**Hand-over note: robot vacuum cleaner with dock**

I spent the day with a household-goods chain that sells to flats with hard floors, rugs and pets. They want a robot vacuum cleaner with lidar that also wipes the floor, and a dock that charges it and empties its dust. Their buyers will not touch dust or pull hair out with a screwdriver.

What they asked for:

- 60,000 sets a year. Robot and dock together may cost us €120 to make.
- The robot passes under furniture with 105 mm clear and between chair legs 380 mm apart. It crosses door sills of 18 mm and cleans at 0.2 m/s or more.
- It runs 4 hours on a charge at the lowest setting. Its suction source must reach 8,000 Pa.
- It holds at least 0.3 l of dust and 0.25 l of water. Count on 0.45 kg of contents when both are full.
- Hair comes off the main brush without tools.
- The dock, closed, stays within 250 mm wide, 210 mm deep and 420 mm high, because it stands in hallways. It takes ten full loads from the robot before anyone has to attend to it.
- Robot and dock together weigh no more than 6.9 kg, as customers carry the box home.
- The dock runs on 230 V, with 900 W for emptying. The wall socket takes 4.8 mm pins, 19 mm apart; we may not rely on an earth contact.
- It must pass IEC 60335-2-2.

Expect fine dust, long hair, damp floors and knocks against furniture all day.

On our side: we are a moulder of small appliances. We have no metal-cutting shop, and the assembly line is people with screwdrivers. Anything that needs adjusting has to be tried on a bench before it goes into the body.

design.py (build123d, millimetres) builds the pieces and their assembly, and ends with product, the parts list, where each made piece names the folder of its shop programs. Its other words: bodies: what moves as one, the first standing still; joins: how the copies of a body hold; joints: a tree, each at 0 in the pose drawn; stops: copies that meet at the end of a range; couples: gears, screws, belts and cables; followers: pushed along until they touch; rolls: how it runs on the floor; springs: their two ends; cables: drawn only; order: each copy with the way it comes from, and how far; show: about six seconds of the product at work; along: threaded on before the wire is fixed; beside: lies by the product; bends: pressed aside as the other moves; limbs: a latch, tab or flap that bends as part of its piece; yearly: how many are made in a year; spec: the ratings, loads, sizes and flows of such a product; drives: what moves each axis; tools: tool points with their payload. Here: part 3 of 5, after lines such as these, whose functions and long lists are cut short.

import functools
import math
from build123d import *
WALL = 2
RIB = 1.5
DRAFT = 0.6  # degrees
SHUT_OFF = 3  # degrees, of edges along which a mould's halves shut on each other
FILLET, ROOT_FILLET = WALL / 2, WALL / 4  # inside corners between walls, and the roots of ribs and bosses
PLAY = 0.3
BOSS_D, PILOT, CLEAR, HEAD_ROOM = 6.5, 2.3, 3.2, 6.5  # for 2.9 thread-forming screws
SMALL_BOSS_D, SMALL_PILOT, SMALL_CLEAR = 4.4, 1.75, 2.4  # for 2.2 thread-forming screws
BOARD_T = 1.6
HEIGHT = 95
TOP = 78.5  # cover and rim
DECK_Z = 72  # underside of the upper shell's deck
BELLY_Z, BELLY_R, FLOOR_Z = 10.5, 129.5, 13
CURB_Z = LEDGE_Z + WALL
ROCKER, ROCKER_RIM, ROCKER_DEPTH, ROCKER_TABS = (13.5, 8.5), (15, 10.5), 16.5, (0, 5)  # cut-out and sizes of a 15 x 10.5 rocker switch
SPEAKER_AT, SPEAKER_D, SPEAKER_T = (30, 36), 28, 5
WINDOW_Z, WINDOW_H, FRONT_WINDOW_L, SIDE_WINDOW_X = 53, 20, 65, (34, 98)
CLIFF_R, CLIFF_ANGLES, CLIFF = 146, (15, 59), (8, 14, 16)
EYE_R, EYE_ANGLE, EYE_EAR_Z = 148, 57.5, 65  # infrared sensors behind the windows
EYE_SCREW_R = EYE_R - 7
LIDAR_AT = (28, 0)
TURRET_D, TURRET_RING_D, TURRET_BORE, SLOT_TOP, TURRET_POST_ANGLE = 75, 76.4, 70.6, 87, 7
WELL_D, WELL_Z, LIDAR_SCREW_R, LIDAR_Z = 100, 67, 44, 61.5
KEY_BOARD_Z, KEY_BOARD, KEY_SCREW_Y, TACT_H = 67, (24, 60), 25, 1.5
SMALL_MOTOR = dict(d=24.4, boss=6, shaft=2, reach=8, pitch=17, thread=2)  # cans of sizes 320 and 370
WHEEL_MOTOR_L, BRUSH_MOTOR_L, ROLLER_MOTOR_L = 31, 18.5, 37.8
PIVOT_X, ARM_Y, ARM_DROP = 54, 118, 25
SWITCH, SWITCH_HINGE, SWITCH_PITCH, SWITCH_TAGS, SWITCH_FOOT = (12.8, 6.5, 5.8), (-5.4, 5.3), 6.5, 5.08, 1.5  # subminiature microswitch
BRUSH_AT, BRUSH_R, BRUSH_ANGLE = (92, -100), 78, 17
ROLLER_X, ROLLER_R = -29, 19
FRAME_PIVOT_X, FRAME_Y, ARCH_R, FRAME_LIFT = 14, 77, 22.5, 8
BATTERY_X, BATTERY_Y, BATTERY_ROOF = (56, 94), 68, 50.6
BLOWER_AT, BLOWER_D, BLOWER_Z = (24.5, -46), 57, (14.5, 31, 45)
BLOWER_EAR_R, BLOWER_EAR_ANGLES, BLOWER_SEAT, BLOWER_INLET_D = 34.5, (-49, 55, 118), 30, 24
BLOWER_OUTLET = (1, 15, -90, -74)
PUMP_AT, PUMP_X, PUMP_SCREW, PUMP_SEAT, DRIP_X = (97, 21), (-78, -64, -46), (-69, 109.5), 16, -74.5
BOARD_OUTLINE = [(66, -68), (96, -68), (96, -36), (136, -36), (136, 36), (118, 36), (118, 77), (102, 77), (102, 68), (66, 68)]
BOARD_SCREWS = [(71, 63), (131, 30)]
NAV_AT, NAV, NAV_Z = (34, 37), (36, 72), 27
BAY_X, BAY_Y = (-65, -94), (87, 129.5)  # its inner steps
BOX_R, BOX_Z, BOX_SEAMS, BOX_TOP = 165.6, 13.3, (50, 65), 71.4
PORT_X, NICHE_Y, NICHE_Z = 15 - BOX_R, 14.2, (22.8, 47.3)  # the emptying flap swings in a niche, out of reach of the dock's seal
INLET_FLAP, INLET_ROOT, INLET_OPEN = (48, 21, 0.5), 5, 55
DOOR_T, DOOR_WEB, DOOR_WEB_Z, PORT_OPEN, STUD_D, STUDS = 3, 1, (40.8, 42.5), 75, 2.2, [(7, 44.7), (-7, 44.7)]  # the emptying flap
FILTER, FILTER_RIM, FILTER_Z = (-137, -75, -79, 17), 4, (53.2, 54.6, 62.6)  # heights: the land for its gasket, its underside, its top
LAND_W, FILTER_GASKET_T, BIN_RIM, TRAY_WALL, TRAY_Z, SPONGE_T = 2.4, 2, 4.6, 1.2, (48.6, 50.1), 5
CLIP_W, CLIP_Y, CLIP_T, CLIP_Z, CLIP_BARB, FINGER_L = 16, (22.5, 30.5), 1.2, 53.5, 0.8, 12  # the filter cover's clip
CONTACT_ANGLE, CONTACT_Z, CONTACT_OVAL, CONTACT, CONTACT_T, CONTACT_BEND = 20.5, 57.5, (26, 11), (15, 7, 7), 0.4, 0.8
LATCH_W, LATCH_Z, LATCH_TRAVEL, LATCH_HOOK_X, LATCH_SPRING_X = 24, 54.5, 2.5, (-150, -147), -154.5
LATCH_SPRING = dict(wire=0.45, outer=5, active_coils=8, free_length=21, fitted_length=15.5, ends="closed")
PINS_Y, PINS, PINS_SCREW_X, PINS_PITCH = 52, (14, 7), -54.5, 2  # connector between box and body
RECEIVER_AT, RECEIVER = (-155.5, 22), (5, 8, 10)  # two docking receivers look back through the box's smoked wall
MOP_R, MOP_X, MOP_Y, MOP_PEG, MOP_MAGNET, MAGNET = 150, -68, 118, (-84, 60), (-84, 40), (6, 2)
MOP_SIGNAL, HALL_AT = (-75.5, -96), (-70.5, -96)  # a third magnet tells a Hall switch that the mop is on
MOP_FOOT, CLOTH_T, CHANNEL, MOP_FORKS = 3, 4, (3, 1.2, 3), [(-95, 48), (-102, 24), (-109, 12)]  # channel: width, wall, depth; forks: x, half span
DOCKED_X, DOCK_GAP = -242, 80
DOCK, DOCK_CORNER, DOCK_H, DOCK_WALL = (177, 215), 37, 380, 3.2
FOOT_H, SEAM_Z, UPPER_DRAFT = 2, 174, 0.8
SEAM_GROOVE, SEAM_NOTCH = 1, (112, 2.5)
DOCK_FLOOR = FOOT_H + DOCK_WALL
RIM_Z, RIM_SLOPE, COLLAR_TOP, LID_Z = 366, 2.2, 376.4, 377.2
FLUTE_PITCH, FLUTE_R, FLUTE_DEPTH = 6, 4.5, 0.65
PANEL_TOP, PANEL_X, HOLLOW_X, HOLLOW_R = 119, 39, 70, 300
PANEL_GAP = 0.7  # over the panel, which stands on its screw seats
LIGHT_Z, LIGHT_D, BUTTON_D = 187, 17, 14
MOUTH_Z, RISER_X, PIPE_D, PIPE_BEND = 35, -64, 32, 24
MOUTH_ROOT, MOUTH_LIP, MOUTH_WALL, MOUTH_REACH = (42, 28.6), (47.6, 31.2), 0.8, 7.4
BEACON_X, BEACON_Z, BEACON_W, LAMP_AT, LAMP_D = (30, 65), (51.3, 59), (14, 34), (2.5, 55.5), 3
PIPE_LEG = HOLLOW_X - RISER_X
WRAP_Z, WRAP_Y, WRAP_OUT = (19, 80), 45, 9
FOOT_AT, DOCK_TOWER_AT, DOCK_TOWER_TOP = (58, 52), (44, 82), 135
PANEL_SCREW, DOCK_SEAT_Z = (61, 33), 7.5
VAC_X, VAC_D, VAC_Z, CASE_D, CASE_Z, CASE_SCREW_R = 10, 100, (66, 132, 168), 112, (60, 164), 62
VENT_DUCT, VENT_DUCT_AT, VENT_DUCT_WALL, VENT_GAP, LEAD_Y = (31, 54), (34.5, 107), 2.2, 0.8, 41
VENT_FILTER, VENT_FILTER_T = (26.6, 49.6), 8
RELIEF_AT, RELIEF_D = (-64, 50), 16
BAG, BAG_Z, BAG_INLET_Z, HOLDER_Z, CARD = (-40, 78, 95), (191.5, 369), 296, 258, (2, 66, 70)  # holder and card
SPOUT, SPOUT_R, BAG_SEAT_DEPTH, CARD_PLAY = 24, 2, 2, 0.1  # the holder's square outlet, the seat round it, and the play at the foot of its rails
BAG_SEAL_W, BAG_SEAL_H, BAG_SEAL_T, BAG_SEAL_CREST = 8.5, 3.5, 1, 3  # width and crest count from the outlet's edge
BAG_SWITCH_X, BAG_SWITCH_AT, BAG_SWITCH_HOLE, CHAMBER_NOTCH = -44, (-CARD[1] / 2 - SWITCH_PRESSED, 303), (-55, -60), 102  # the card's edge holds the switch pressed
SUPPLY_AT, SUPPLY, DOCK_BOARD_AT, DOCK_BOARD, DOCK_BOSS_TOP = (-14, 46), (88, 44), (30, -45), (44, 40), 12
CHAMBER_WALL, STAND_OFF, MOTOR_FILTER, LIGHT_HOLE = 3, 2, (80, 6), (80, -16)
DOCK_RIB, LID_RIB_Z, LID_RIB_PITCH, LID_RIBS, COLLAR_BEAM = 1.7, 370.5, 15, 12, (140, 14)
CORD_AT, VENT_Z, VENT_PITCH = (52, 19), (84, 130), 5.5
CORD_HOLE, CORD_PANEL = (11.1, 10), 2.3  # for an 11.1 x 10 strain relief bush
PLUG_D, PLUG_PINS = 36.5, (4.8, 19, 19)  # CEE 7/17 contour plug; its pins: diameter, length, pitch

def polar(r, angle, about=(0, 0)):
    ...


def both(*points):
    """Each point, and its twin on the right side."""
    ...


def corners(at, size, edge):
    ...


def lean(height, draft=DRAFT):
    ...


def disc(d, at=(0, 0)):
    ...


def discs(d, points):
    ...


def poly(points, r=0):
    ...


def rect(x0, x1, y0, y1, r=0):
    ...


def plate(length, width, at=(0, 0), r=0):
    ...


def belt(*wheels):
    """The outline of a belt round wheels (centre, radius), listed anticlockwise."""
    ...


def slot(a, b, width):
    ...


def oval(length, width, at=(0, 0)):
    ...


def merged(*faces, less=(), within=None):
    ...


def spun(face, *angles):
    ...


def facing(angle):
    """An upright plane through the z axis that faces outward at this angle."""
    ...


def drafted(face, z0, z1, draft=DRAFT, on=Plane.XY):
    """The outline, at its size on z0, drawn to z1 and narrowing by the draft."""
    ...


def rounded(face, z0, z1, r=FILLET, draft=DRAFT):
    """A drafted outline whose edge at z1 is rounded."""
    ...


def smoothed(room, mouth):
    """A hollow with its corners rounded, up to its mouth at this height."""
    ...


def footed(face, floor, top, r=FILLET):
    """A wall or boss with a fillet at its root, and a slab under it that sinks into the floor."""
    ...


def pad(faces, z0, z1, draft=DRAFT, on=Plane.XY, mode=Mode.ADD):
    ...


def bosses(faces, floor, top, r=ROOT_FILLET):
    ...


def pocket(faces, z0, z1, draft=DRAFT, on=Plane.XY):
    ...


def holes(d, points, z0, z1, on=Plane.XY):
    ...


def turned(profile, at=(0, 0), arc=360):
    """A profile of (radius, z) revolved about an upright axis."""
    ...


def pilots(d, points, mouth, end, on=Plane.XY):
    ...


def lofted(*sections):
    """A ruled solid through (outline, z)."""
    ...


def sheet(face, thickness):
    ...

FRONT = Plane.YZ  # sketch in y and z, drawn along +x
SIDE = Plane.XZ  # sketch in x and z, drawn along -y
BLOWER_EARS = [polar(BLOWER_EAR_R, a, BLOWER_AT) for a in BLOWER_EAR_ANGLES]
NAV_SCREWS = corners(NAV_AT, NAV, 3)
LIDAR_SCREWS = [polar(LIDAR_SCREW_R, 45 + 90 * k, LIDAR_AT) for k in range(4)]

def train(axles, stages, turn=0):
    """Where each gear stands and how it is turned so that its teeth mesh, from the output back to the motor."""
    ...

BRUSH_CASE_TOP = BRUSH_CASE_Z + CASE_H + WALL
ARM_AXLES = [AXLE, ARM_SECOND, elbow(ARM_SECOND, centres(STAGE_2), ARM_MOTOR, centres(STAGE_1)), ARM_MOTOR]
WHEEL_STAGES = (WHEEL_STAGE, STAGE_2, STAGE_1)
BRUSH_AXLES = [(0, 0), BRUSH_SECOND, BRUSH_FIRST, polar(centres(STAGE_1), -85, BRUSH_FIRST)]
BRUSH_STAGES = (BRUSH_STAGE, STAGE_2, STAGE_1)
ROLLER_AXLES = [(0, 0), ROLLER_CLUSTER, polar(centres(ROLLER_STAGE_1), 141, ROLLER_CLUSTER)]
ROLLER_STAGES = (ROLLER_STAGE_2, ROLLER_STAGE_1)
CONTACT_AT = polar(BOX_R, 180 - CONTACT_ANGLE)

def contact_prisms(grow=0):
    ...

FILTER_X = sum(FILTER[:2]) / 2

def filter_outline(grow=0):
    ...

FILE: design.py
def make_latch():
    half, top, rear = LATCH_W / 2, BOX_TOP - WALL, -BOX_R + 3.8
    x0, x1 = LATCH_HOOK_X
    with BuildPart() as latch:
        pad(rect(rear, x1 + 1, -half, half, 2), LATCH_Z, top)
        pad(rect(-BOX_R - 0.6, rear + 1.5, -half + 2.4, half - 2.4, 1), LATCH_Z, LATCH_Z + 3, 0)
        fillet(latch.edges().filter_by_position(Axis.Z, LATCH_Z + 2.9, LATCH_Z + 3.1).sort_by(Axis.X)[-1], FILLET)
        add(rounded(rect(rear + 1.8, x1 - 0.8, -half + 1.8, half - 1.8, 1.5), LATCH_Z, BOX_SEAMS[0] + WALL + LATCH_SPRING["fitted_length"]), mode=Mode.SUBTRACT)
        tip = DECK_Z + 1.8
        add(drafted(poly([(x0, top), (x1, top), (x1 - 0.05, DECK_Z - 0.5), (x0 + 0.7, tip), (x0 + 0.05, tip)]), -7, 7, 0, SIDE) & drafted(plate(20, 12, (x0, 0)), top, tip))
    return latch.part


def contact_plane():
    """The face of the left contact holder, square to the box's skin."""
    return Plane((*CONTACT_AT, CONTACT_Z), x_dir=facing(180 - CONTACT_ANGLE).x_dir, z_dir=facing(180 - CONTACT_ANGLE).z_dir)


def make_contact_holder():
    length, width, _ = CONTACT
    with BuildPart() as holder:
        add(contact_plane().location.inverse() * contact_prisms(-0.1)[0])
        pad(plate(60, 30), -2.4, 0.1, 0, mode=Mode.INTERSECT)
        pad(plate(length - 2 * (CONTACT_T + CONTACT_BEND), width, r=1), 0.1, 1.3, 0)
        pocket([plate(1.1, width + 0.15, (s * (length / 2 - CONTACT_T - 0.1 + 0.55), 0)) for s in (1, -1)], -3, 0.1, 0)
    return holder.part


def make_contact():
    """A plated strip bent to a U; its legs take the wires."""
    length, width, leg = CONTACT
    with BuildPart() as contact:
        with BuildSketch(Plane.XZ) as section:
            with Locations((0, CONTACT_T - leg)):
                RectangleRounded(length, 2 * leg, CONTACT_BEND + CONTACT_T)
                RectangleRounded(length - 2 * CONTACT_T, 2 * (leg - CONTACT_T), CONTACT_BEND, mode=Mode.SUBTRACT)
                Rectangle(length + 1, 2 * leg, align=(Align.CENTER, Align.MAX), mode=Mode.SUBTRACT)
        extrude(amount=width / 2, both=True)
    return contact.part


def make_inlet_flap():
    return sheet(plate(*INLET_FLAP[:2], r=2), INLET_FLAP[2])


def make_port_flap():
    """A stiff door on a thin web. Two barbed studs are pulled through the wall above the port."""
    half, low, high, r = NICHE_Y - 0.6, NICHE_Z[0] + 0.5, NICHE_Z[1] - 0.3, STUD_D / 2
    with BuildPart() as flap:
        pad(rect(-half, half, low, high, 1.5), 0, DOOR_WEB, 0)
        pad(rect(-half, half, low, DOOR_WEB_Z[0], 1.5), DOOR_WEB, DOOR_T, 0)
        pad(rect(-half, half, DOOR_WEB_Z[1], high, 1.5), DOOR_WEB, RIB, 0)
        add([turned([(0, 0), (r, 0), (r, -WALL), (r + 0.45, -WALL - 0.2), (0.6, -WALL - 2.5), (0, -WALL - 2.5)], at) for at in STUDS])
    return flap.part


def mop_outline(less=0):
    return merged(disc(2 * (MOP_R - less)), within=rect(-200, MOP_X - less, less - MOP_Y, MOP_Y - less))


def mop_channels():
    """From under the pump to the middle, then forked three times, so that eight outlets lie equally far from the feed."""
    runs, ends = [((DRIP_X, PUMP_AT[0]), (DRIP_X, 0))], [(DRIP_X, 0)]
    for x, half in MOP_FORKS:
        runs += [run for at in ends for run in ((at, (x, at[1])), ((x, at[1] - half), (x, at[1] + half)))]
        ends = [(x, y + s * half) for _, y in ends for s in (1, -1)]
    return runs, ends


def make_mop_plate():
    (runs, outlets), (width, wall, depth), floor = mop_channels(), CHANNEL, MOP_FOOT + WALL
    strips = lambda half: [rect(min(a[0], b[0]) - half, max(a[0], b[0]) + half, min(a[1], b[1]) - half, max(a[1], b[1]) + half) for a, b in runs]
    magnets = [*both(MOP_MAGNET), MOP_SIGNAL]
    with BuildPart() as mop:
        pad(mop_outline(2), BELLY_Z - 1, MOP_FOOT)
        add(smoothed(drafted(mop_outline(4), BELLY_Z - 1, floor), BELLY_Z - 1), mode=Mode.SUBTRACT)
        pad(strips(width / 2 + wall), floor, floor + depth, 0)
        pocket(strips(width / 2), floor, floor + depth, 0)
        holes(1.5, outlets, MOP_FOOT, floor)
        pad(discs(6, both(MOP_PEG)), floor, BELLY_Z)
        pad(discs(3.9, both(MOP_PEG)), BELLY_Z, FLOOR_Z, 0)
        # Pegs take the drag, magnets the weight.
        pad(discs(MAGNET[0] + 3, magnets), floor, BELLY_Z)
        holes(MAGNET[0] + 0.15, magnets, BELLY_Z, BELLY_Z - MAGNET[1])
        pocket(discs(MAGNET[0] - 0.5, magnets), MOP_FOOT, BELLY_Z - MAGNET[1] - WALL)
        pocket(discs(2.6, both(MOP_PEG)), MOP_FOOT, BELLY_Z - 1.5)
    return mop.part


def make_mop_cloth():
    """It is thicker than the room under the plate, so the robot's tail presses it on the floor."""
    return sheet(mop_outline(), CLOTH_T)


# ---- Dock, about its own centre; the robot stands toward +x
def dock_plan(less=0):
    return plate(DOCK[0] - 2 * less, DOCK[1] - 2 * less, r=DOCK_CORNER - less)


HOLLOW_AT = (HOLLOW_X + HOLLOW_R, 0)
DOCK_TOWERS = corners((0, 0), (2 * DOCK_TOWER_AT[0], 2 * DOCK_TOWER_AT[1]), 0)
CASE_SCREWS = [polar(CASE_SCREW_R, a, (VAC_X, 0)) for a in (60, 105, -105, -60)]
SUPPLY_SCREWS = corners(SUPPLY_AT, SUPPLY, 4)
DOCK_BOARD_SCREWS = [(DOCK_BOARD_AT[0] + s * (DOCK_BOARD[0] / 2 - 4), DOCK_BOARD_AT[1]) for s in (1, -1)]
REAR_X = -DOCK[0] / 2


@functools.cache
def lower_body(less=0):
    """The lower half's outside, or its room: hollowed in front for the robot, with a slope above the hollow."""
    r, z = HOLLOW_R + less, PANEL_TOP + less / 3
    hollow = turned([(0, 0), (r + lean(z), 0), (r, z), (r - 34, z + 20), (0, z + 20)], HOLLOW_AT)
    return drafted(dock_plan(less), SEAM_Z, FOOT_H + less) - hollow


def lower_room():
    room = lower_body(DOCK_WALL).solid()
    return room.fillet(DOCK_WALL / 2, room.edges().group_by(Axis.Z)[0])


def panel_zone(gap=0, over=0):
    section = rect(PANEL_X + gap, 150, -30, PANEL_TOP - over, 4)
    return drafted(section, -150, 150, 0, SIDE) & drafted(rect(PANEL_X + gap, 200, -200, 200), -1, PANEL_TOP + 1)


CORD_SEAT_X = REAR_X + lean(SEAM_Z - CORD_AT[1]) + DOCK_WALL - CORD_PANEL


def rear_openings():
    # Five slots behind each exhaust duct, and five between them that air the supply.
    vents = [rect(y - 1.5, y + 1.5, *VENT_Z, 1.4) for s in (1, 0, -1) for y in (s * VENT_DUCT_AT[0] + k * VENT_PITCH for k in range(-2, 3))]
    cord = merged(disc(CORD_HOLE[0], CORD_AT), within=plate(20, CORD_HOLE[1], CORD_AT))
    return [*(drafted(face, REAR_X - 1, REAR_X + 6, 0, FRONT) for face in (*vents, cord, *discs(CLEAR, WRAP_SCREWS))), drafted(disc(15, CORD_AT), REAR_X - 1, CORD_SEAT_X, 0, FRONT)]


WRAP_SCREWS = [(s * (WRAP_Y - 15), sum(WRAP_Z) / 2) for s in (1, -1)]


def make_lower_shell():
    with BuildPart() as shell:
        add(lower_body())
        add(lower_room(), mode=Mode.SUBTRACT)
        add(panel_zone() - drafted(merged(dock_plan(DOCK_WALL + lean(SEAM_Z) + 0.3), less=[disc(2 * (HOLLOW_R + DOCK_WALL + 1.6), HOLLOW_AT)]), FOOT_H, DOCK_FLOOR, 0), mode=Mode.SUBTRACT)
        bosses(discs(17, DOCK_TOWERS), DOCK_FLOOR, DOCK_TOWER_TOP, FILLET)
        pocket(discs(13, DOCK_TOWERS), FOOT_H, DOCK_TOWER_TOP - WALL)
        holes(CLEAR, DOCK_TOWERS, DOCK_TOWER_TOP - WALL, DOCK_TOWER_TOP)
        pad(discs(10, both(PANEL_SCREW)), DOCK_FLOOR, DOCK_SEAT_Z, 0)
        holes(HEAD_ROOM, both(PANEL_SCREW), FOOT_H, DOCK_SEAT_Z - WALL)
        holes(CLEAR, both(PANEL_SCREW), FOOT_H, DOCK_SEAT_Z)
        pad(discs(BOSS_D, SUPPLY_SCREWS), DOCK_FLOOR, DOCK_BOSS_TOP + 1)
        pilots(PILOT, SUPPLY_SCREWS, DOCK_BOSS_TOP + 1, DOCK_FLOOR - 0.5)
        pad(discs(SMALL_BOSS_D, DOCK_BOARD_SCREWS), DOCK_FLOOR, DOCK_BOSS_TOP)
        pilots(SMALL_PILOT, DOCK_BOARD_SCREWS, DOCK_BOSS_TOP, DOCK_FLOOR)
        bosses([plate(DOCK_RIB, 2 * DOCK_TOWER_AT[1] - 15, (s * DOCK_TOWER_AT[0], 0)) for s in (1, -1)] + [plate(2 * DOCK_TOWER_AT[0] - 15, DOCK_RIB, (0, s * DOCK_TOWER_AT[1])) for s in (1, -1)], DOCK_FLOOR, DOCK_FLOOR + 5)
        # Two saddles carry the suction pipe.
        pad([plate(WALL, 26, (x, 0)) for x in (-30, 35)], DOCK_FLOOR, MOUTH_Z - 9)
        holes(PIPE_D, [(0, MOUTH_Z)], -40, 45, FRONT)
        add(rear_openings(), mode=Mode.SUBTRACT)
    return shell.part


def panel_prisms():
    return [drafted(f, HOLLOW_X - 4.5, 140, 0, FRONT) for f in (disc(PIPE_D + 0.5, (0, MOUTH_Z)), *discs(8.15, [(s * CONTACT_AT[1], CONTACT_Z) for s in (1, -1)]))]


def make_dock_panel():
    with BuildPart() as panel:
        add(lower_body())
        add(panel_zone(PLAY, PANEL_GAP), mode=Mode.INTERSECT)
        fillet([e for e in panel.edges() if e.center().X > HOLLOW_X and 40 < e.center().Z < 80], 5)
        add(lower_body(DOCK_WALL), mode=Mode.SUBTRACT)
        pocket(merged(dock_plan(DOCK_WALL + lean(SEAM_Z - DOCK_FLOOR)), less=[disc(2 * (HOLLOW_R + DOCK_WALL + lean(PANEL_TOP - 3.7)), HOLLOW_AT)]), FOOT_H, DOCK_FLOOR, 0)
        for x, y in both(PANEL_SCREW):
            pad(rect(x - 4.5, HOLLOW_X, y - 4.5, y + 4.5), DOCK_SEAT_Z, DOCK_SEAT_Z + WALL, 0)
        pad(discs(BOSS_D, both(PANEL_SCREW)), DOCK_SEAT_Z + WALL, DOCK_SEAT_Z + 9)
        pilots(PILOT, both(PANEL_SCREW), DOCK_SEAT_Z, DOCK_SEAT_Z + 9)
        add(panel_prisms(), mode=Mode.SUBTRACT)
    return panel.part


RIM_PLANE = Plane((0, 0, RIM_Z), x_dir=(1, 0, -lean(1, RIM_SLOPE)), z_dir=(lean(1, RIM_SLOPE), 0, 1))  # the rim falls toward the front
TOP_GROWTH = lean(RIM_Z - SEAM_Z, UPPER_DRAFT)
CHAMBER_FLOOR = SEAM_Z + DOCK_WALL
CHAMBER_Z = (CHAMBER_FLOOR + 3, COLLAR_TOP - WALL)
FILTER_SEAT = CHAMBER_Z[0] + CHAMBER_WALL
WIRE_HOLES = [LIGHT_HOLE, BAG_SWITCH_HOLE]


def slanted(z0, z1):
    return drafted(plate(400, 400), z0, z1, 0, RIM_PLANE)


def flutes():
    """Shallow coves in front and sides; they stand more upright than the wall, so they fade out downward."""
    path = dock_plan(-(TOP_GROWTH + FLUTE_R - FLUTE_DEPTH)).outer_wire()
    count = 2 * round(path.length / FLUTE_PITCH / 2)
    start = path.param_at_point((DOCK[0] / 2 + TOP_GROWTH + FLUTE_R - FLUTE_DEPTH, 0, 0))
    points = [path.position_at((start + (k + 0.5) / count) % 1) for k in range(count)]
    tops = [(p, RIM_Z - lean(p.X, RIM_SLOPE) - 2.5) for p in points if p.X > REAR_X + 20]
    return [Solid.make_cone(FLUTE_R, FLUTE_R + lean(z - SEAM_Z - 8, 0.55), z - SEAM_Z - 8, Plane((p.X, p.Y, z), z_dir=(0, 0, -1), x_dir=(p.X, p.Y, 0))) for p, z in tops]


def light_prism():
    return drafted(disc(LIGHT_D, (0, LIGHT_Z)), DOCK[0] / 2 - DOCK_WALL - 1.5, 140, 0, FRONT)


def filter_plan(grow=0):
    return plate(MOTOR_FILTER[0] + 2 * grow, MOTOR_FILTER[0] + 2 * grow, (VAC_X, 0), 1.5 + grow)

def make_bag_shell():
    riser, pipe_top = (RISER_X, 0), MOUTH_Z + PIPE_LEG
    with BuildPart() as shell:
        pad(dock_plan(0.1), SEAM_Z, RIM_Z + 10, -UPPER_DRAFT)
        add(slanted(0, 50), mode=Mode.SUBTRACT)
        room = drafted(dock_plan(DOCK_WALL + 0.2), CHAMBER_FLOOR, RIM_Z + 10, -UPPER_DRAFT)
        add(room.fillet(DOCK_WALL / 2, room.edges().group_by(Axis.Z)[0]), mode=Mode.SUBTRACT)
        add(room & drafted(plate(20, 48, (DOCK[0] / 2, 0)), SEAM_Z, LIGHT_Z, 0), mode=Mode.SUBTRACT)  # the corner is square under the light and its grommet
        pad(merged(dock_plan(DOCK_WALL + 0.15), less=[dock_plan(DOCK_WALL + 1.8)]), SEAM_Z, SEAM_Z - 3, 0)
        # The riser, its socket for the pipe, and the grid over the motor.
        add(footed(disc(PIPE_D + 1, riser), CHAMBER_FLOOR, HOLDER_Z + 15))
        pad(disc(PIPE_D + 3.8, riser), SEAM_Z, pipe_top - 3)
        pocket(disc(PIPE_D + 0.4, riser), pipe_top - 3, pipe_top)
        pocket(disc(PIPE_D - 3.3, riser), pipe_top, HOLDER_Z + 15)
        pocket([Pos(VAC_X) * f for f in spun(poly([(5, -1.4), (24, -8), (24, 8), (5, 1.4)], 1), *range(0, 360, 45))], SEAM_Z, CHAMBER_FLOOR, 0)
        pad(merged(filter_plan(1.8), less=[filter_plan(0.1)]), CHAMBER_FLOOR, CHAMBER_Z[0], 0)
        pad(discs(9, DOCK_TOWERS), SEAM_Z, DOCK_TOWER_TOP)
        pocket(discs(5, DOCK_TOWERS), CHAMBER_FLOOR, DOCK_TOWER_TOP + 10.5)
        pilots(PILOT, DOCK_TOWERS, DOCK_TOWER_TOP, DOCK_TOWER_TOP + 8.5)
        pad(discs(BOSS_D, CASE_SCREWS), SEAM_Z, CASE_Z[1])
        pilots(PILOT, CASE_SCREWS, CASE_Z[1], SEAM_Z)
        holes(8.5, WIRE_HOLES, SEAM_Z + 1, CHAMBER_FLOOR)  # leaves the 1 mm panel of a 4 mm grommet
        holes(4, WIRE_HOLES, SEAM_Z, CHAMBER_FLOOR)
        holes(RELIEF_D, [RELIEF_AT], SEAM_Z, CHAMBER_FLOOR)
        # A groove marks the seam; it is wider in front.
        pocket(merged(plate(400, 400), less=[dock_plan(SEAM_GROOVE)]), SEAM_Z, SEAM_Z + SEAM_GROOVE, 0)
        pocket(plate(2 * SEAM_GROOVE, SEAM_NOTCH[0], (DOCK[0] / 2, 0)), SEAM_Z, SEAM_Z + SEAM_NOTCH[1], 0)
        add(light_prism(), mode=Mode.SUBTRACT)
        add(flutes(), mode=Mode.SUBTRACT)
    return shell.part


def chamber_body(less=0):
    (x0, x1, y), g = BAG, CHAMBER_WALL - less
    body = drafted(rect(x0 + 2 - g, x1 + 0.4 + g, -y - 0.4 - g, y + 0.4 + g, 28 + g), CHAMBER_Z[0] + less, CHAMBER_Z[1], -DRAFT)
    return body.fillet(CHAMBER_WALL / 2 + g, body.edges().group_by(Axis.Z)[0])


def chamber_notch():
    """The opening for the bag's holder, which widens toward the rim."""
    return drafted(plate(20, CHAMBER_NOTCH, (BAG[0], 0)), HOLDER_Z - 2, CHAMBER_Z[1], -SHUT_OFF)


def make_bag_chamber():
    """The bag's tub, which the collar holds down. The motor's filter lies in it, under the bag."""
    low, (_, front, side) = CHAMBER_Z[0], BAG
    with BuildPart() as chamber:
        add(chamber_body())
        add(chamber_body(CHAMBER_WALL), mode=Mode.SUBTRACT)
        pad(merged(filter_plan(3.8), less=[filter_plan(1.95)]), low, CHAMBER_FLOOR)
        # Ribs hold the filter in place, and the bag off floor and walls.
        across = [rect(x - DOCK_RIB / 2, x + DOCK_RIB / 2, s * (MOTOR_FILTER[0] / 2 + 0.2), s * (side + 1)) for x in (-8, 18, 44) for s in (1, -1)]
        along = [rect(VAC_X + MOTOR_FILTER[0] / 2 + 0.2, front + 1, y - DOCK_RIB / 2, y + DOCK_RIB / 2) for y in (-52, -26, 0, 26, 52)]
        behind = [rect(BAG[0] + 1, VAC_X - MOTOR_FILTER[0] / 2 - 0.2, y - DOCK_RIB / 2, y + DOCK_RIB / 2) for y in (-26, 26)]
        pad([*across, *along, *behind], FILTER_SEAT, BAG_Z[0])
        uprights = [*(plate(2.6, 8, at) for at in both((-8, side + 4 - STAND_OFF), (18, side + 4 - STAND_OFF), (44, side + 4 - STAND_OFF))), *(plate(8, 2.6, (front + 4 - STAND_OFF, y)) for y in (-52, -26, 0, 26, 52))]
        add([drafted(rib, FILTER_SEAT, HOLDER_Z + 20, 0.5) & chamber_body(1) for rib in uprights])
        pocket([oval(70, 6, (VAC_X, k)) for k in range(-33, 34, 11)], low, low + CHAMBER_WALL, 0)
        add(chamber_notch(), mode=Mode.SUBTRACT)
    return chamber.part


def bag_opening(grow=0):
    x0, x1, y = BAG
    return rect(x0 - grow, x1 + 2 + grow, -y - 2 - grow, y + 2 + grow, 28 + grow)


def make_dock_collar():
    band, under, beam_x = DOCK_WALL + 0.35 - TOP_GROWTH, COLLAR_TOP - WALL, HOLDER_X - 3
    with BuildPart() as collar:
        pad(dock_plan(band), RIM_Z - 10, COLLAR_TOP)
        add(slanted(-50, -3), mode=Mode.SUBTRACT)
        add(drafted(dock_plan(0.2 - TOP_GROWTH), RIM_Z - 10, COLLAR_TOP, 0) & slanted(0, RIB))
        add(rounded(dock_plan(band + WALL), RIM_Z - 10, under), mode=Mode.SUBTRACT)
        # The opening's edge rests on the bag chamber all round; a beam bridges the chamber's notch, behind the way for the bag's card.
        pocket([bag_opening(), plate(2 * CARD[0] + 2, CARD[1] + 3, (BAG[0], 0), 1)], under, COLLAR_TOP, 0)
        pad(plate(WALL, COLLAR_BEAM[0], (beam_x, 0)), under, under - COLLAR_BEAM[1])
    return collar.part


def lid_plan(less=0):
    return Pos(0.4) * plate(DOCK[0] + 2 * TOP_GROWTH - 0.8 - 2 * less, DOCK[1] + 2 * TOP_GROWTH - 2 * less, r=DOCK_CORNER + TOP_GROWTH - less)


def make_dock_lid():
    """It lies loose on four pads and lifts right off; its ribs reach into the opening and keep it in place."""
    with BuildPart() as lid:
        pad(lid_plan(), COLLAR_TOP + 0.1, DOCK_H, 2)
        fillet(lid.edges().group_by(Axis.Z)[-1], 1)
        pocket(lid_plan(WALL), COLLAR_TOP, LID_Z, 0)
        pad(discs(4, both((BAG[1] + 8, 50), (-80, 50))), LID_Z, COLLAR_TOP, 0)
        # Ribs carry the suction from seat to seat.
        ribs = [plate(300, DOCK_RIB, (0, (k - (LID_RIBS - 1) / 2) * LID_RIB_PITCH)) for k in range(LID_RIBS)]
        pad([merged(rib, within=bag_opening(-0.5)) for rib in ribs], LID_Z, LID_RIB_Z)
    return lid.part


def make_lid_gasket():
    x0, x1, y = BAG
    return sheet(merged(rect(x0 - 8, x1 + 5.5, -y - 6, y + 6, 32), less=[rect(x0 - 4, x1 + 2, -y - 2, y + 2, 28)]), 1.2)


def make_motor_filter():
    return sheet(filter_plan(), MOTOR_FILTER[1])


def make_light_ring():
    seat = DOCK_WALL + 0.1
    with BuildPart() as ring:
        add(turned([(BUTTON_D / 2, 0), (LIGHT_D / 2 - 0.1, 0), (LIGHT_D / 2 - 0.05, -seat), (LIGHT_D / 2 + 1.2, -seat), (LIGHT_D / 2 + 1.2, -seat - 1.2), (0, -seat - 1.2), (0, -2), (BUTTON_D / 2, -2)]))
    return ring.part


def make_dock_button():
    return sheet(disc(BUTTON_D - 0.2), 2)


def make_pipe_half():
    """Half of the elbow, whose legs are equal, so that two alike make the pipe."""
    with BuildPart() as half:
        with BuildLine() as path:
            FilletPolyline((PIPE_LEG, 0), (0, 0), (0, PIPE_LEG), radius=PIPE_BEND)
        with BuildSketch(Plane.YZ.offset(PIPE_LEG)):
            Circle(PIPE_D / 2)
            Circle(PIPE_D / 2 - WALL, mode=Mode.SUBTRACT)
            Rectangle(PIPE_D + 2, PIPE_D, align=(Align.CENTER, Align.MAX), mode=Mode.SUBTRACT)
        sweep(path=path.line)
        # A lip along one leg meets the rebate along the other leg of its twin.
        r, run = PIPE_D / 2 - WALL, (PIPE_BEND + 6, PIPE_LEG - 8)
        pad([rect(*run, s * r, s * (r + 0.9)) for s in (1, -1)], 0, -1, 0)
        pocket([rect(s * (r - 1), s * (r + 1), run[0] - PLAY, run[1] + PLAY) for s in (1, -1)], 0, 1.1, 0)
    return half.part


def mouth_cup(less=0):
    section = lambda size: plate(size[0] - 2 * less, size[1] - 2 * less, r=6 - less)
    return lofted((section(MOUTH_ROOT), 1.25 * less), (section(MOUTH_LIP), MOUTH_REACH + 2))


def make_mouth_seal():
    """A flaring cup whose lip follows the robot's round. It lands outside the flap's niche while the robot stands within 7 mm of the middle."""
    spigot = PIPE_D - 2 * WALL
    with BuildPart() as seal:
        add(mouth_cup())
        add(mouth_cup(MOUTH_WALL), mode=Mode.SUBTRACT)
        pad(disc(spigot), 0, -4)
        pocket(disc(spigot - 2), 1.5, -4)
        holes(2 * BOX_R, [(0, MOUTH_REACH + BOX_R)], -PIPE_D, PIPE_D, SIDE)
    return seal.part


def make_beacon_hood():
    """It stands on the pipe behind the dark panel. A fin on the docking line keeps each lamp's code to its own side."""
    (x0, x1), (low, top), (rear, front), (y, z) = BEACON_X, BEACON_Z, (w / 2 for w in BEACON_W), LAMP_AT
    with BuildPart() as hood:
        pad(poly([(x0, -rear), (x1, -front), (x1, front), (x0, rear)]), low, top)
        pad(rect(x0 + 2, x1 - 8, -6, 6), low, low - RIB, 0)
        holes(PIPE_D, [(0, MOUTH_Z)], x0, x1, FRONT)
        for s in (1, -1):
            add(rounded(poly([(x0 + RIB, s * 0.6), (x1 + 1, s * 0.6), (x1 + 1, s * (front - 1.3)), (x0 + RIB, s * (rear - 1.1))]), top, low + RIB, RIB / 2), mode=Mode.SUBTRACT)
            pocket(plate(5, LAMP_D, (x0, s * y)), z, top, -DRAFT)
        holes(LAMP_D, [(y, z), (-y, z)], x0 - 1, x0 + 2.5, FRONT)
    return hood.part


VENT_X = REAR_X + lean(SEAM_Z - VENT_DUCT_AT[1]) + DOCK_WALL  # the rear wall's inner face, behind the ducts
VENT_MOUTH_X = VENT_X + VENT_GAP


def case_body(less=0):
    return drafted(disc(CASE_D - 2 * less, (VAC_X, 0)), CASE_Z[1], CASE_Z[0] + less)


def vent_ducts():
    y, z = VENT_DUCT_AT
    return [drafted(plate(*VENT_DUCT, (s * y, z), 4), 0, VENT_MOUTH_X, on=FRONT) for s in (1, -1)]


def vent_bores():
    """The room in each exhaust duct, with a step for the filter at its mouth."""
    (width, height), (y, z), wall = VENT_DUCT, VENT_DUCT_AT, VENT_DUCT_WALL + lean(-VENT_MOUTH_X)
    return [drafted(plate(width - 2 * wall, height - 2 * wall, (s * y, z), 1), VENT_MOUTH_X, 0, on=FRONT) + drafted(plate(*VENT_FILTER, (s * y, z), 2), VENT_MOUTH_X, VENT_MOUTH_X + VENT_FILTER_T, on=FRONT) for s in (1, -1)]


def make_motor_case():
    """A closed cup: the motor's air leaves only by two ducts, through filters, to the vents in the rear wall."""
    low, top = CASE_Z
    at = (VAC_X, 0)
    with BuildPart() as case:
        add([case_body(), *vent_ducts()])
        pad([slot(p, at, 9) for p in CASE_SCREWS], top, top - WALL, 0)
        add([case_body(DOCK_WALL), *vent_bores()], mode=Mode.SUBTRACT)
        pad(merged(disc(39.6, at), less=[disc(36, at)]), low + DOCK_WALL, low + DOCK_WALL + 3, 0)
        pocket(slot((VAC_X - 0.8, LEAD_Y - 0.8), (VAC_X + 0.8, LEAD_Y + 0.8), 2.5), low, low + DOCK_WALL, 0)  # close round the motor's two leads
        holes(CLEAR, CASE_SCREWS, top - WALL, top)
    return case.part


def make_exhaust_filter():
    """It is pushed into its duct until it is flush, and the rear wall keeps it there."""
    return sheet(plate(VENT_FILTER[0] + 0.8, VENT_FILTER[1] + 0.8, r=2), VENT_FILTER_T)


def make_motor_mount():
    low = CASE_Z[0] + DOCK_WALL
    with BuildPart() as mount:
        add(turned([(6, low), (18, low), (18, low + 3), (17.8, VAC_Z[0] + 6), (12, VAC_Z[0] + 6), (12, VAC_Z[0]), (6, VAC_Z[0])]))
    return mount.part


def make_motor_seal():
    top, r = VAC_Z[2], VAC_D / 2
    with BuildPart() as seal:
        add(turned([(27, top), (r - 1.1, top), (r - 1, top - 10), (r + 3.3, top - 10), (r + 3.2, top + 3), (34, top + 3), (33, SEAM_Z + 1), (28, SEAM_Z + 1)]))
    return seal.part


HOLDER_X = BAG[0] - CARD[0]  # the face that the bag's card slides on
BAG_SEAT_X = HOLDER_X - BAG_SEAT_DEPTH
ON_RAILS = Plane(Pos(HOLDER_X + CARD_PLAY, 0, HOLDER_Z) * Rot(Y=DRAFT) * Pos(-HOLDER_X, 0, -HOLDER_Z) * FRONT.location)  # the seal presses the card against the holder's rails


def spout_outline(grow=0, at=(0, BAG_INLET_Z)):
    return plate(SPOUT + 2 * grow, SPOUT + 2 * grow, at, SPOUT_R + grow)


def holder_prism():
    """The outlet, and the seat of its seal."""
    return drafted(spout_outline(), 40, RISER_X + 2, 0, FRONT) + drafted(spout_outline(BAG_SEAL_W + 0.2), BAG_SEAT_X, 40, 0, FRONT)


def make_bag_seal():
    """A hollow ridge round the outlet, ramped both ways so that the bag's card slides over it; the air stream gets under it and presses it on."""
    t, crest, top, foot = BAG_SEAL_T, BAG_SEAL_CREST, BAG_SEAL_H, BAG_SEAL_W - WALL
    through = lambda *levels: lofted(*((spout_outline(grow, (0, 0)), z) for grow, z in levels))
    with BuildPart() as seal:
        pad(spout_outline(BAG_SEAL_W, (0, 0)), 0, t, 0)
        add(through((foot, t), (crest + 0.3, top)))
        add([through((foot - 0.3, 0), (crest, top - t)) - through((0.5, 0), (0.5, t / 2), (crest, top - t)), through((0.5, 0), (0.5, 1.5 * t), (crest - 0.3, top))], mode=Mode.SUBTRACT)
    return seal.part


BAG_SWITCH_SCREW, BAG_SWITCH_PEG = ((BAG_SWITCH_AT[0], BAG_SWITCH_AT[1] + s * SWITCH_PITCH / 2) for s in (1, -1))


def bag_switch_room():
    """The switch's seat, with its peg and the hole for its screw."""
    y, z = BAG_SWITCH_AT
    room = drafted(rect(y - 7, 2.5 - CARD[1] / 2, z - 6.8, z + 10), BAG_SWITCH_X, 40, 0, FRONT) + drafted(disc(1.5, BAG_SWITCH_SCREW), BAG_SWITCH_X, BAG_SWITCH_X - 4, 0, FRONT)
    return room - drafted(disc(1.85, BAG_SWITCH_PEG), BAG_SWITCH_X, BAG_SWITCH_X + 3, 0, FRONT)


def make_bag_holder():
    riser, top, half = (RISER_X, 0), BAG_INLET_Z + 14.5, CARD[1] / 2 + PLAY
    socket, seat = PIPE_D + 1 - 2 * lean(HOLDER_Z - CHAMBER_FLOOR), SPOUT / 2 + BAG_SEAL_W + WALL
    with BuildPart() as holder:
        pad([disc(socket + 4.4, riser), rect(RISER_X, HOLDER_X - 1, -14.8, 14.8)], HOLDER_Z, top)
        pad(rect(HOLDER_X - 2.6, HOLDER_X, -half - WALL, half + WALL), HOLDER_Z, top)
        pad(rect(BAG_SEAT_X - 2.6, HOLDER_X - 1, -seat, seat), HOLDER_Z, BAG_INLET_Z + seat)
        rails = [merged(rect(HOLDER_X - 1, HOLDER_X + CARD[0] + 2.1, s * (half - 4), s * (half + WALL)), less=[rect(HOLDER_X - 1, HOLDER_X + CARD[0] + CARD_PLAY, 0, s * half)]) for s in (1, -1)]
        pad(rails, HOLDER_Z, BAG_INLET_Z)
        pad(rect(HOLDER_X - 1, HOLDER_X + CARD[0] + 2.1, -half - 1, half + 1), HOLDER_Z, HOLDER_Z + 3, 0)
        add(rounded(disc(socket, riser), HOLDER_Z, top - WALL), mode=Mode.SUBTRACT)
        pocket(rect(RISER_X + socket / 2 + RIB, HOLDER_X - 2.6, -12.6, 12.6), HOLDER_Z, BAG_INLET_Z - seat)
        pocket([merged(rect(RISER_X, BAG_SEAT_X - RIB, s * 4, s * 12.6), less=[disc(socket + 2 * RIB, riser)]) for s in (1, -1)], HOLDER_Z, BAG_INLET_Z - SPOUT / 2 - WALL)
        # A wing beside the card carries the bag switch.
        pad(rect(BAG_SWITCH_X - 3.4, BAG_SWITCH_X + 0.6, BAG_SWITCH_AT[0] - 3.5, -half), HOLDER_Z, top)
        pad(rect(BAG_SWITCH_X - WALL, HOLDER_X - 1, -half - WALL, 5 - half), HOLDER_Z, top)
        pad(disc(1.85, BAG_SWITCH_PEG), BAG_SWITCH_X - 1, BAG_SWITCH_X + 3, 0, FRONT)
        add([holder_prism(), bag_switch_room()], mode=Mode.SUBTRACT)
    return holder.part


def make_cord_wrap():
    """A shield on two posts behind the dock, round which spare cord is wound; z points backward."""
    low, high = WRAP_Z
    with BuildPart() as wrap:
        shield = lambda g, cut: rect(-WRAP_Y + g, WRAP_Y - g, low + cut + g, high - cut - g, 10 - g)
        add(lofted((shield(0, 0), 3), (shield(0.05, 0), 4.5), (shield(0.6, 15), WRAP_OUT + 0.5)))
        add(lofted((shield(WALL, 0.5), 3), (shield(WALL + 0.4, 13.5), WRAP_OUT + 0.5 - WALL)), mode=Mode.SUBTRACT)
        pad(discs(BOSS_D + 0.3, WRAP_SCREWS), WRAP_OUT - 1, 0)
        pilots(PILOT, WRAP_SCREWS, 0, WRAP_OUT - 1)
    return wrap.part


# ---- Circuit boards, bare
def make_main_board():
    return sheet(merged(poly(BOARD_OUTLINE, 2), less=discs(SMALL_CLEAR, both(*BOARD_SCREWS))), BOARD_T)


def make_key_board():
    return sheet(merged(plate(*KEY_BOARD, r=2), less=discs(SMALL_CLEAR, both((0, KEY_SCREW_Y)))), BOARD_T)


def make_dock_board():
    return sheet(merged(plate(*DOCK_BOARD, r=2), less=discs(SMALL_CLEAR, [(x - DOCK_BOARD_AT[0], 0) for x, _ in DOCK_BOARD_SCREWS])), BOARD_T)


# ---- Bought parts
def block(face, z0, z1, on=Plane.XY, mode=Mode.ADD):
    pad(face, z0, z1, 0, on, mode)


def screw(d, length, head, height, pointed=True):
    """A pan head with a cross recess; it bears on z = 0."""
    tip = [(0.1 * d, -length), (d / 2, 0.8 * d - length)] if pointed else [(0.4 * d, -length), (d / 2, 0.3 - length)]
    with BuildPart() as part:
        add(turned([(0, -length), *tip, (d / 2, 0), (head / 2, 0), (head / 2, 0.55 * height), (0.33 * head, height), (0, height)]))
        block([plate(0.5 * head, 0.12 * head), plate(0.12 * head, 0.5 * head)], height, 0.4 * height, mode=Mode.SUBTRACT)
    return part.part


def make_screw():
    return screw(2.9, 9.5, 5.5, 2.4)


def make_lid_screw():
    return screw(2.2, 9.5, 4.2, 1.8)


def make_small_screw():
    return screw(2.2, 6.5, 4.2, 1.8)


def make_m2_screw():
    return screw(2, 4, 4, 1.6, False)


def make_m25_screw():
    return screw(2.5, 5, 5, 2.1, False)


def make_m3_screw():
    return screw(3, 8, 5.6, 2.4, False)


def make_switch_screw():
    return screw(1.9, 9.5, 3.6, 1.6)


def dowel(d, length):
    with BuildPart() as pin:
        Cylinder(d / 2, length, align=(Align.CENTER, Align.CENTER, Align.MIN))
        chamfer(pin.edges().filter_by(GeomType.CIRCLE), 0.2)
    return pin.part


def motor_can(motor, length, tail=False):
    with BuildPart() as can:
        block(disc(motor["d"]), 0, 3 - length)
        fillet(can.faces().sort_by(Axis.Z)[-1].edges(), 0.9)
        block(disc(motor["d"] - 1), 3 - length, -length)
        block(disc(motor["boss"]), 0, 1.5)
        block([plate(2, 0.4, (0, s * motor["d"] / 3)) for s in (1, -1)], -length, -length - 2)
        holes(motor["shaft"] + 0.06, [(0, 0)], 2, -length if tail else -6)
        holes(motor["thread"], [(s * motor["pitch"] / 2, 0) for s in (1, -1)], 0, -4)
    return can.part


def motor_shaft(motor, back=5.5):
    return sheet(Pos(Z=-back) * disc(motor["shaft"]), back + motor["reach"])


def make_encoder_board():
    with BuildPart() as board:
        block(merged(disc(23), less=[disc(4)]), -WHEEL_MOTOR_L - 2, -WHEEL_MOTOR_L - 3)
        block([plate(3, 4, (8.8, 0)), plate(4, 3, (0, 8.8)), plate(3, 9, (-9, 0))], -WHEEL_MOTOR_L - 3, -WHEEL_MOTOR_L - 5.5)
    return board.part


def make_encoder_magnet():
    return sheet(Pos(Z=-WHEEL_MOTOR_L - 6.2) * merged(disc(13), less=[disc(SMALL_MOTOR["shaft"])]), 2.6)


def make_switch():
    length, height, thick = SWITCH
    with BuildPart() as case:
        block(rect(-length / 2, length / 2, -SWITCH_FOOT, height - SWITCH_FOOT), 0, thick)
        block([plate(2, 1.2, (SWITCH_HINGE[0], 5.4))], 0, thick)
        block(plate(3, 2, (SWITCH_HINGE[0], 5.6)), 1.2, thick - 1.2, mode=Mode.SUBTRACT)
        holes(0.8, [SWITCH_HINGE], 0, thick)
        holes(2, [(s * SWITCH_PITCH / 2, 0) for s in (1, -1)], 0, thick)
        block([plate(1.2, 3.5, (x, -3.25)) for x in (-SWITCH_TAGS, 0, SWITCH_TAGS)], thick / 2 - 0.25, thick / 2 + 0.25)
    return case.part


def make_switch_lever():
    with BuildPart() as lever:
        block(rect(0, 10.8, -0.125, 0.125), 1.3, SWITCH[2] - 1.3)
        block(disc(0.7), 0.1, SWITCH[2] - 0.1)
    return lever.part


def make_cliff_sensor():
    with BuildPart() as sensor:
        block(plate(*CLIFF[:2]), 0, CLIFF[2])
        block([plate(CLIFF[0] - 2.6, 5, (0, s * 3.1), 1.5) for s in (1, -1)], 0, -WALL)
        block([plate(2.4, 1.6, (0, s * (CLIFF[1] / 2 - 1.3))) for s in (1, -1)], -WALL, -WALL - 0.9)  # barbs
    return sensor.part


def make_eye():
    """An infrared obstacle and docking sensor that looks toward +x."""
    with BuildPart() as eye:
        block(rect(EYE_R - 4, EYE_R + 3, -9, 9, 1), WINDOW_Z - 7, EYE_EAR_Z + RIB)
        block(merged(slot((EYE_SCREW_R, 0), (EYE_R, 0), 6), less=[disc(SMALL_CLEAR, (EYE_SCREW_R, 0))]), EYE_EAR_Z, EYE_EAR_Z + RIB)
        block(discs(5, [(s * 4.5, WINDOW_Z) for s in (1, -1)]), EYE_R + 3, EYE_R + 5.5, FRONT)
    return eye.part


LIDAR_MOTOR = polar(47, 84)
LIDAR_EARS = [(x - LIDAR_AT[0], y) for x, y in LIDAR_SCREWS]


def make_lidar_base():
    with BuildPart() as base:
        block(belt(((0, 0), 35), (LIDAR_MOTOR, 13)), LIDAR_Z, WELL_Z - 0.2)
        block([slot(e, (0, 0), 7) for e in LIDAR_EARS], LIDAR_Z, WELL_Z)
        block(disc(24), WELL_Z, WELL_Z + 8)
        holes(3, LIDAR_EARS, LIDAR_Z, WELL_Z)
    return base.part


def make_lidar_motor():
    return sheet(Pos(Z=LIDAR_Z - 12.3) * disc(24.4, LIDAR_MOTOR), 12.3)


def make_lidar_head():
    low = WELL_Z + 0.3
    with BuildPart() as head:
        add(turned([(12.05, low), (28, low), (28, low + 1), (27, low + 2), (28, low + 3), (28, low + 5), (31, low + 5), (31, HEIGHT - 6), (29, HEIGHT - 4), (0, HEIGHT - 4), (0, WELL_Z + 8.2), (12.05, WELL_Z + 8.2)]))
        holes(6, [(s * 11, (TOP + SLOT_TOP) / 2) for s in (1, -1)], 26, 32, FRONT)
    return head.part


def make_blower():
    low, scroll, top = BLOWER_Z
    x0, x1, y0, y1 = BLOWER_OUTLET
    with BuildPart() as blower:
        block(merged(disc(BLOWER_D, BLOWER_AT), rect(x0 - 2, x1 + 2, y0 - 2, BLOWER_AT[1], 3)), scroll, top)
        block(disc(40, BLOWER_AT), low, scroll)
        block([slot(e, BLOWER_AT, 8.6) for e in BLOWER_EARS], scroll, scroll + RIB)
        block(merged(disc(BLOWER_D - 3, BLOWER_AT), rect(x0, x1, y0, BLOWER_AT[1], 2)), scroll + RIB, top - RIB, mode=Mode.SUBTRACT)
        block([disc(BLOWER_INLET_D, BLOWER_AT), rect(*BLOWER_OUTLET, 2)], top - RIB, top, mode=Mode.SUBTRACT)
        holes(3.1, [BLOWER_AT], low + 3, scroll + RIB)
        holes(5, BLOWER_EARS, scroll, scroll + RIB)
    return blower.part


def impeller(d, eye, z0, z1, shaft, shaft_from):
    with BuildPart() as wheel:
        block(disc(d), z0, z0 + 1)
        block(spun(poly([polar(eye / 2, 0), polar(d / 2 - 0.3, -40), polar(d / 2 - 0.3, -37), polar(eye / 2, 6)]), *range(0, 360, 40)), z0 + 1, z1)
        block(disc(shaft), shaft_from, z0 + 4)
    return wheel.part


def make_impeller():
    return impeller(47, 18, BLOWER_Z[1] + 2, BLOWER_Z[2] - 2.5, 3, BLOWER_Z[0] + 3.1)


def make_grommet():
    with BuildPart() as grommet:
        add(turned([(1.55, 0), (3, 0), (3, 1), (2.5, 1), (2.5, 2.5), (3, 2.5), (3, 3.5), (1.55, 3.5)]))
    return grommet.part


def make_battery():
    """Eight 18650 cells in a sleeve, with their protection board; the lead leaves at the left end."""
    with BuildPart() as pack:
        cells = corners((sum(BATTERY_X) / 2, FLOOR_Z + 18.5), (36.6, 36.6), 9.15)
        block(merged(*discs(18.7, cells), plate(30, 30, (sum(BATTERY_X) / 2, FLOOR_Z + 18.5))), 1 - BATTERY_Y, BATTERY_Y - 1, SIDE)
    return pack.part


def make_pump():
    y, z = PUMP_AT
    with BuildPart() as pump:
        block(plate(14, 15, PUMP_AT, 3), *PUMP_X[:2], FRONT)
        block(disc(13, PUMP_AT), *PUMP_X[1:], FRONT)
        block(disc(3.2, PUMP_AT), PUMP_X[0], BAY_X[1] - 6, FRONT)
        block(disc(3.6, (DRIP_X, y)), z, BELLY_Z)
        holes(1.8, [PUMP_AT], BAY_X[1] - 6, DRIP_X + 1.5, FRONT)
        holes(1.5, [(DRIP_X, y)], BELLY_Z, z)
        block(merged(slot(PUMP_SCREW, (PUMP_SCREW[0], y), 7), less=[disc(CLEAR, PUMP_SCREW)]), PUMP_SEAT + 5, PUMP_SEAT + 7)
    return pump.part


def make_tank_valve():
    with BuildPart() as valve:
        add(turned([(1.45, 0.8), (4.4, 0.8), (4.4, 0), (3.8, 0), (3.8, -WALL), (4.3, -WALL - 0.3), (2.4, -5), (1.45, -5)]))
    return valve.part


def make_speaker():
    with BuildPart() as speaker:
        add(turned([(0, 1.2), (11, 0.4), (12, 0), (SPEAKER_D / 2, 0), (SPEAKER_D / 2, 2), (9, 3), (8, SPEAKER_T), (0, SPEAKER_T)]))
    return speaker.part


def make_rocker_switch():
    with BuildPart() as rocker:
        end = ROCKER[0] / 2 - 0.2
        block(plate(ROCKER[0] - 0.3, ROCKER[1] - 0.3), 6 - ROCKER_DEPTH, 0)
        block(plate(*ROCKER_RIM, r=1), 0, 1.5)
        block(poly([(-5, 1.5), (5, 1.5), (5, 3.4), (0, 1.9), (-5, 1.7)]), -3.2, 3.2, SIDE)
        block([poly([(s * end, -1.9), (s * (end + 0.75), -2.4), (s * end, -6.8)]) for s in (1, -1)], -1.9, 1.9, SIDE)  # snap wedges
        block([plate(0.8, 2.8, (x, 0)) for x in ROCKER_TABS], 6 - ROCKER_DEPTH, -ROCKER_DEPTH)
    return rocker.part


def make_nav_module():
    with BuildPart() as module:
        block(merged(plate(*NAV, NAV_AT, 2), less=discs(SMALL_CLEAR, NAV_SCREWS)), NAV_Z, NAV_Z + BOARD_T)
        x, y = NAV_AT
        block([plate(15, 15, (x, y)), plate(12, 14, (x + 2, y + 20)), plate(13, 12, (x, y - 20))], NAV_Z + BOARD_T, NAV_Z + BOARD_T + 2)
        block([plate(5, 18, (x + 14.5, y + s * 12)) for s in (1, -1)], NAV_Z + BOARD_T, NAV_Z + BOARD_T + 5)
    return module.part

def make_charge_pins():
    with BuildPart() as pins:
        block(plate(6, PINS[0], (BAY_X[0] + 3, PINS_Y)), CONTACT_Z - PINS[1] / 2, EYE_EAR_Z + RIB)
        block(merged(slot((PINS_SCREW_X, PINS_Y), (BAY_X[0] + 4, PINS_Y), 6), less=[disc(SMALL_CLEAR, (PINS_SCREW_X, PINS_Y))]), EYE_EAR_Z, EYE_EAR_Z + RIB)
        block(discs(1.2, [(PINS_Y + (k - 2.5) * PINS_PITCH, CONTACT_Z) for k in range(6)]), BAY_X[0], BAY_X[0] - 0.4, FRONT)
    return pins.part


def make_charge_pads():
    with BuildPart() as pads:
        block(rect(-PINS[0] / 2, PINS[0] / 2, -PINS[1] / 2, BOX_SEAMS[1] - CONTACT_Z), 0, -3)
    return pads.part


def make_hepa_filter():
    x0, x1, y0, y1 = (at + s * (FILTER_RIM - 1) for at, s in zip(FILTER, (1, -1, 1, -1)))
    low, top = FILTER_Z[1:]
    with BuildPart() as hepa:
        block(merged(filter_outline(), less=[filter_outline(-FILTER_RIM)]), low, top)
        block(plate(CLIP_W, 1.2, (FILTER_X, y1 + 0.2)), top, top + 4)  # pull tab
        wave = [(y0 + k * (y1 - y0) / 36, top - 1.8 if k % 2 else low + 0.5) for k in range(37)]
        block(poly([*wave, *((y, z + 1.3) for y, z in wave[::-1])]), x0, x1, FRONT)
    return hepa.part


def make_filter_gasket():
    return sheet(merged(filter_outline(), less=[filter_outline(-FILTER_RIM)]), FILTER_GASKET_T)


def make_receiver():
    length, width, height = RECEIVER
    with BuildPart() as receiver:
        block(plate(length, width, r=0.8), 0, height)
        block(disc(4.5, (0, LAMP_AT[1] - BOX_SEAMS[0] - WALL + 1)), 0, -length, FRONT)
    return receiver.part


def make_hall_switch():
    with BuildPart() as hall:
        block(plate(10, 8, r=1), 0, 1)
        block([plate(3, 3, (-3, 0)), plate(4, 6, (2.5, 0))], 1, 2.5)
    return hall.part


def make_beacon_lamp():
    with BuildPart() as lamp:
        block(disc(LAMP_D), 0, 4.3)
        fillet(lamp.edges().sort_by(Axis.Z)[-1], 1.4)
        block(disc(3.8), 0, -1)
    return lamp.part


def make_relief_valve():
    r = RELIEF_D / 2
    with BuildPart() as valve:
        add(turned([(0, 4), (4.5, 4), (4.5, -2), (r + 2, -2), (r + 2, 0), (r - 0.05, 0), (r - 0.05, DOCK_WALL), (r + 0.5, DOCK_WALL + 0.1), (r - 0.5, DOCK_WALL + 3), (r - 0.5, 22), (0, 22)]))
        holes(5, [(0, 14)], -r, r, FRONT)
    return valve.part


def make_dock_motor():
    low, fan, top = VAC_Z
    r = VAC_D / 2
    with BuildPart() as motor:
        add(turned([(0, low), (12, low), (12, low + 6), (27, low + 9), (31, low + 14), (31, fan - 6), (r, fan), (r, top), (18, top), (18, top - 1), (r - 1, top - 1), (r - 1, fan + 14), (4.05, fan + 14), (4.05, low + 4), (0, low + 4)]))
        holes(9, [polar(41, a) for a in range(0, 360, 45)], fan - 6, fan + 14)
        block(plate(84, 14), low + 14, low + 26)
        holes(8.1, [(0, 0)], low + 4, fan)
        holes(39, [(0, 0)], low + 27, fan + 1)
    return motor.part


def make_dock_fan():
    low, fan, top = VAC_Z
    with BuildPart() as rotor:
        add(impeller(90, 34, fan + 15, top - 3, 8, low + 4.1))
        block(disc(38), low + 28, fan)  # the armature
    return rotor.part


def make_supply():
    foot = DOCK_BOSS_TOP + 1
    x, y = SUPPLY_AT
    with BuildPart() as supply:
        block(merged(plate(*SUPPLY, SUPPLY_AT, 1), less=discs(CLEAR, SUPPLY_SCREWS)), foot, foot + BOARD_T)
        block([plate(22, 22, (x, y)), disc(16, (x - 23, y + 6)), plate(15, 19, (x + 24, y - 4))], foot + BOARD_T, foot + 20)
        block([plate(7, 16, (x - 39, y)), plate(7, 16, (x + 39, y)), disc(8, (x + 22, y + 13))], foot + BOARD_T, foot + 11)
    return supply.part


def make_bag():
    x0, x1, y = BAG[0], BAG[1] - STAND_OFF, BAG[2] - STAND_OFF
    with BuildPart() as bag:
        block(rect(x0 + 3.5, x1, -y, y, 28), *BAG_Z)
        fillet(bag.edges().filter_by(Plane.XY), 14)
        with BuildPart(mode=Mode.SUBTRACT) as room:
            block(rect(x0 + 4.3, x1 - 0.8, 0.8 - y, y - 0.8, 27.2), BAG_Z[0] + 0.8, BAG_Z[1] - 0.8)
            fillet(room.edges().filter_by(Plane.XY), 13.2)
        block(disc(40, (0, BAG_INLET_Z)), x0, x0 + 3.5, ON_RAILS)
        holes(26, [(0, BAG_INLET_Z)], x0, x0 + 5, FRONT)
    return bag.part


def make_bag_card():
    with BuildPart() as card:
        block(merged(plate(CARD[1], CARD[2], (0, BAG_INLET_Z), 3), less=[disc(26, (0, BAG_INLET_Z))]), HOLDER_X, BAG[0], ON_RAILS)
    return card.part


def make_contact_sleeve():
    """Two sprung tabs fold into their pockets in the panel's hole and catch behind it."""
    root, tip = -14.5, -4.7
    with BuildPart() as sleeve:
        add(turned([(0, -16), (4, -16), (4, 0), (5, 0), (5, 1), (2.55, 1), (2.55, -14), (0, -14)]))
        block([rect(s * 3.3, s * 5, -1.3, 1.3) for s in (1, -1)], root, tip + PLAY, mode=Mode.SUBTRACT)
        block([poly([(s * 3.5, root), (s * 3.8, root), (s * 4.5, tip), (s * 4.2, tip)]) for s in (1, -1)], -1, 1, SIDE)
    return sleeve.part


def make_contact_plunger():
    with BuildPart() as plunger:
        block(disc(5), -8, 11)
        fillet(plunger.edges().sort_by(Axis.Z)[-1], 2)
    return plunger.part


def make_cord_grip():
    with BuildPart() as grip:
        r = CORD_HOLE[0] / 2
        add(turned([(3.05, 0), (r - 0.1, 0), (r - 0.1, -2.5), (r + 0.5, -2.5), (r - 0.9, -9), (3.05, -9)]))
        block(plate(20, CORD_HOLE[1] - 0.2), 0, -9, mode=Mode.INTERSECT)
        block(merged(disc(14.1), less=[disc(6.1)], within=plate(20, 12.4)), 0, 6)
    return grip.part


def make_wire_grommet():
    with BuildPart() as grommet:
        add(turned([(1.25, 1.2), (3.25, 1.2), (3.25, 0), (2, 0), (2, -1), (3.25, -1), (3.25, -2.2), (1.25, -2.2)]))
    return grommet.part


def make_mains_plug():
    d, length, pitch = PLUG_PINS
    with BuildPart() as plug:
        add(lofted((oval(14, 10), -32), (oval(34, 17), -18), (oval(34, 17), -4)))
        block(merged(disc(PLUG_D), less=[*(plate(4.5, 6, (0, s * PLUG_D / 2)) for s in (1, -1)), disc(5.5, (0, 11.5))]), -4, 0)
        block(discs(d, [(pitch / 2, 0), (-pitch / 2, 0)]), 0, length)
        fillet(plug.edges().group_by(Axis.Z)[-1], 2)
    return plug.part


def make_light_module():
    return sheet(plate(18, 14, r=2), 2.5)


def make_foot():
    with BuildPart() as foot:
        Cone(12.5, 15, FOOT_H, align=(Align.CENTER, Align.CENTER, Align.MAX))
    return foot.part


# ---- Where the groups stand
def frame_at(origin, x_dir, z_dir):
    return Plane(origin, x_dir=x_dir, z_dir=z_dir).location


UP, DOWN, AHEAD, BACK, LEFT, RIGHT = (0, 0, 1), (0, 0, -1), (1, 0, 0), (-1, 0, 0), (0, 1, 0), (0, -1, 0)
FLIP = Rot(X=180)
DOCK_X = DOCKED_X - DOCK_GAP
IN_DOCK = Pos(DOCK_X)
ARMS = [frame_at((PIVOT_X, -ARM_Y, CURB_Z), AHEAD, RIGHT), frame_at((PIVOT_X, ARM_Y, CURB_Z), BACK, LEFT)]
BRUSH_BOX = frame_at((*BRUSH_AT, BRUSH_CASE_TOP), AHEAD, DOWN)
ROLLER_BOX = frame_at((ROLLER_X, FRAME_Y, ROLLER_R), BACK, LEFT)


def handed(points, side):
    return [(side * x, y) for x, y in points]


# Right wheel, left wheel, side brush, roller: the frame of each gearbox, its axles and its gears' places.
BOXES = [*ARMS, BRUSH_BOX, ROLLER_BOX]
AXLES = [ARM_AXLES, handed(ARM_AXLES, -1), BRUSH_AXLES, ROLLER_AXLES]
GEARS = [[box * g for g in train(axles, stages, turn)] for box, axles, stages, turn in zip(BOXES, AXLES, (WHEEL_STAGES, WHEEL_STAGES, BRUSH_STAGES, ROLLER_STAGES), (0, 0, -BRUSH_ANGLE, 0))]
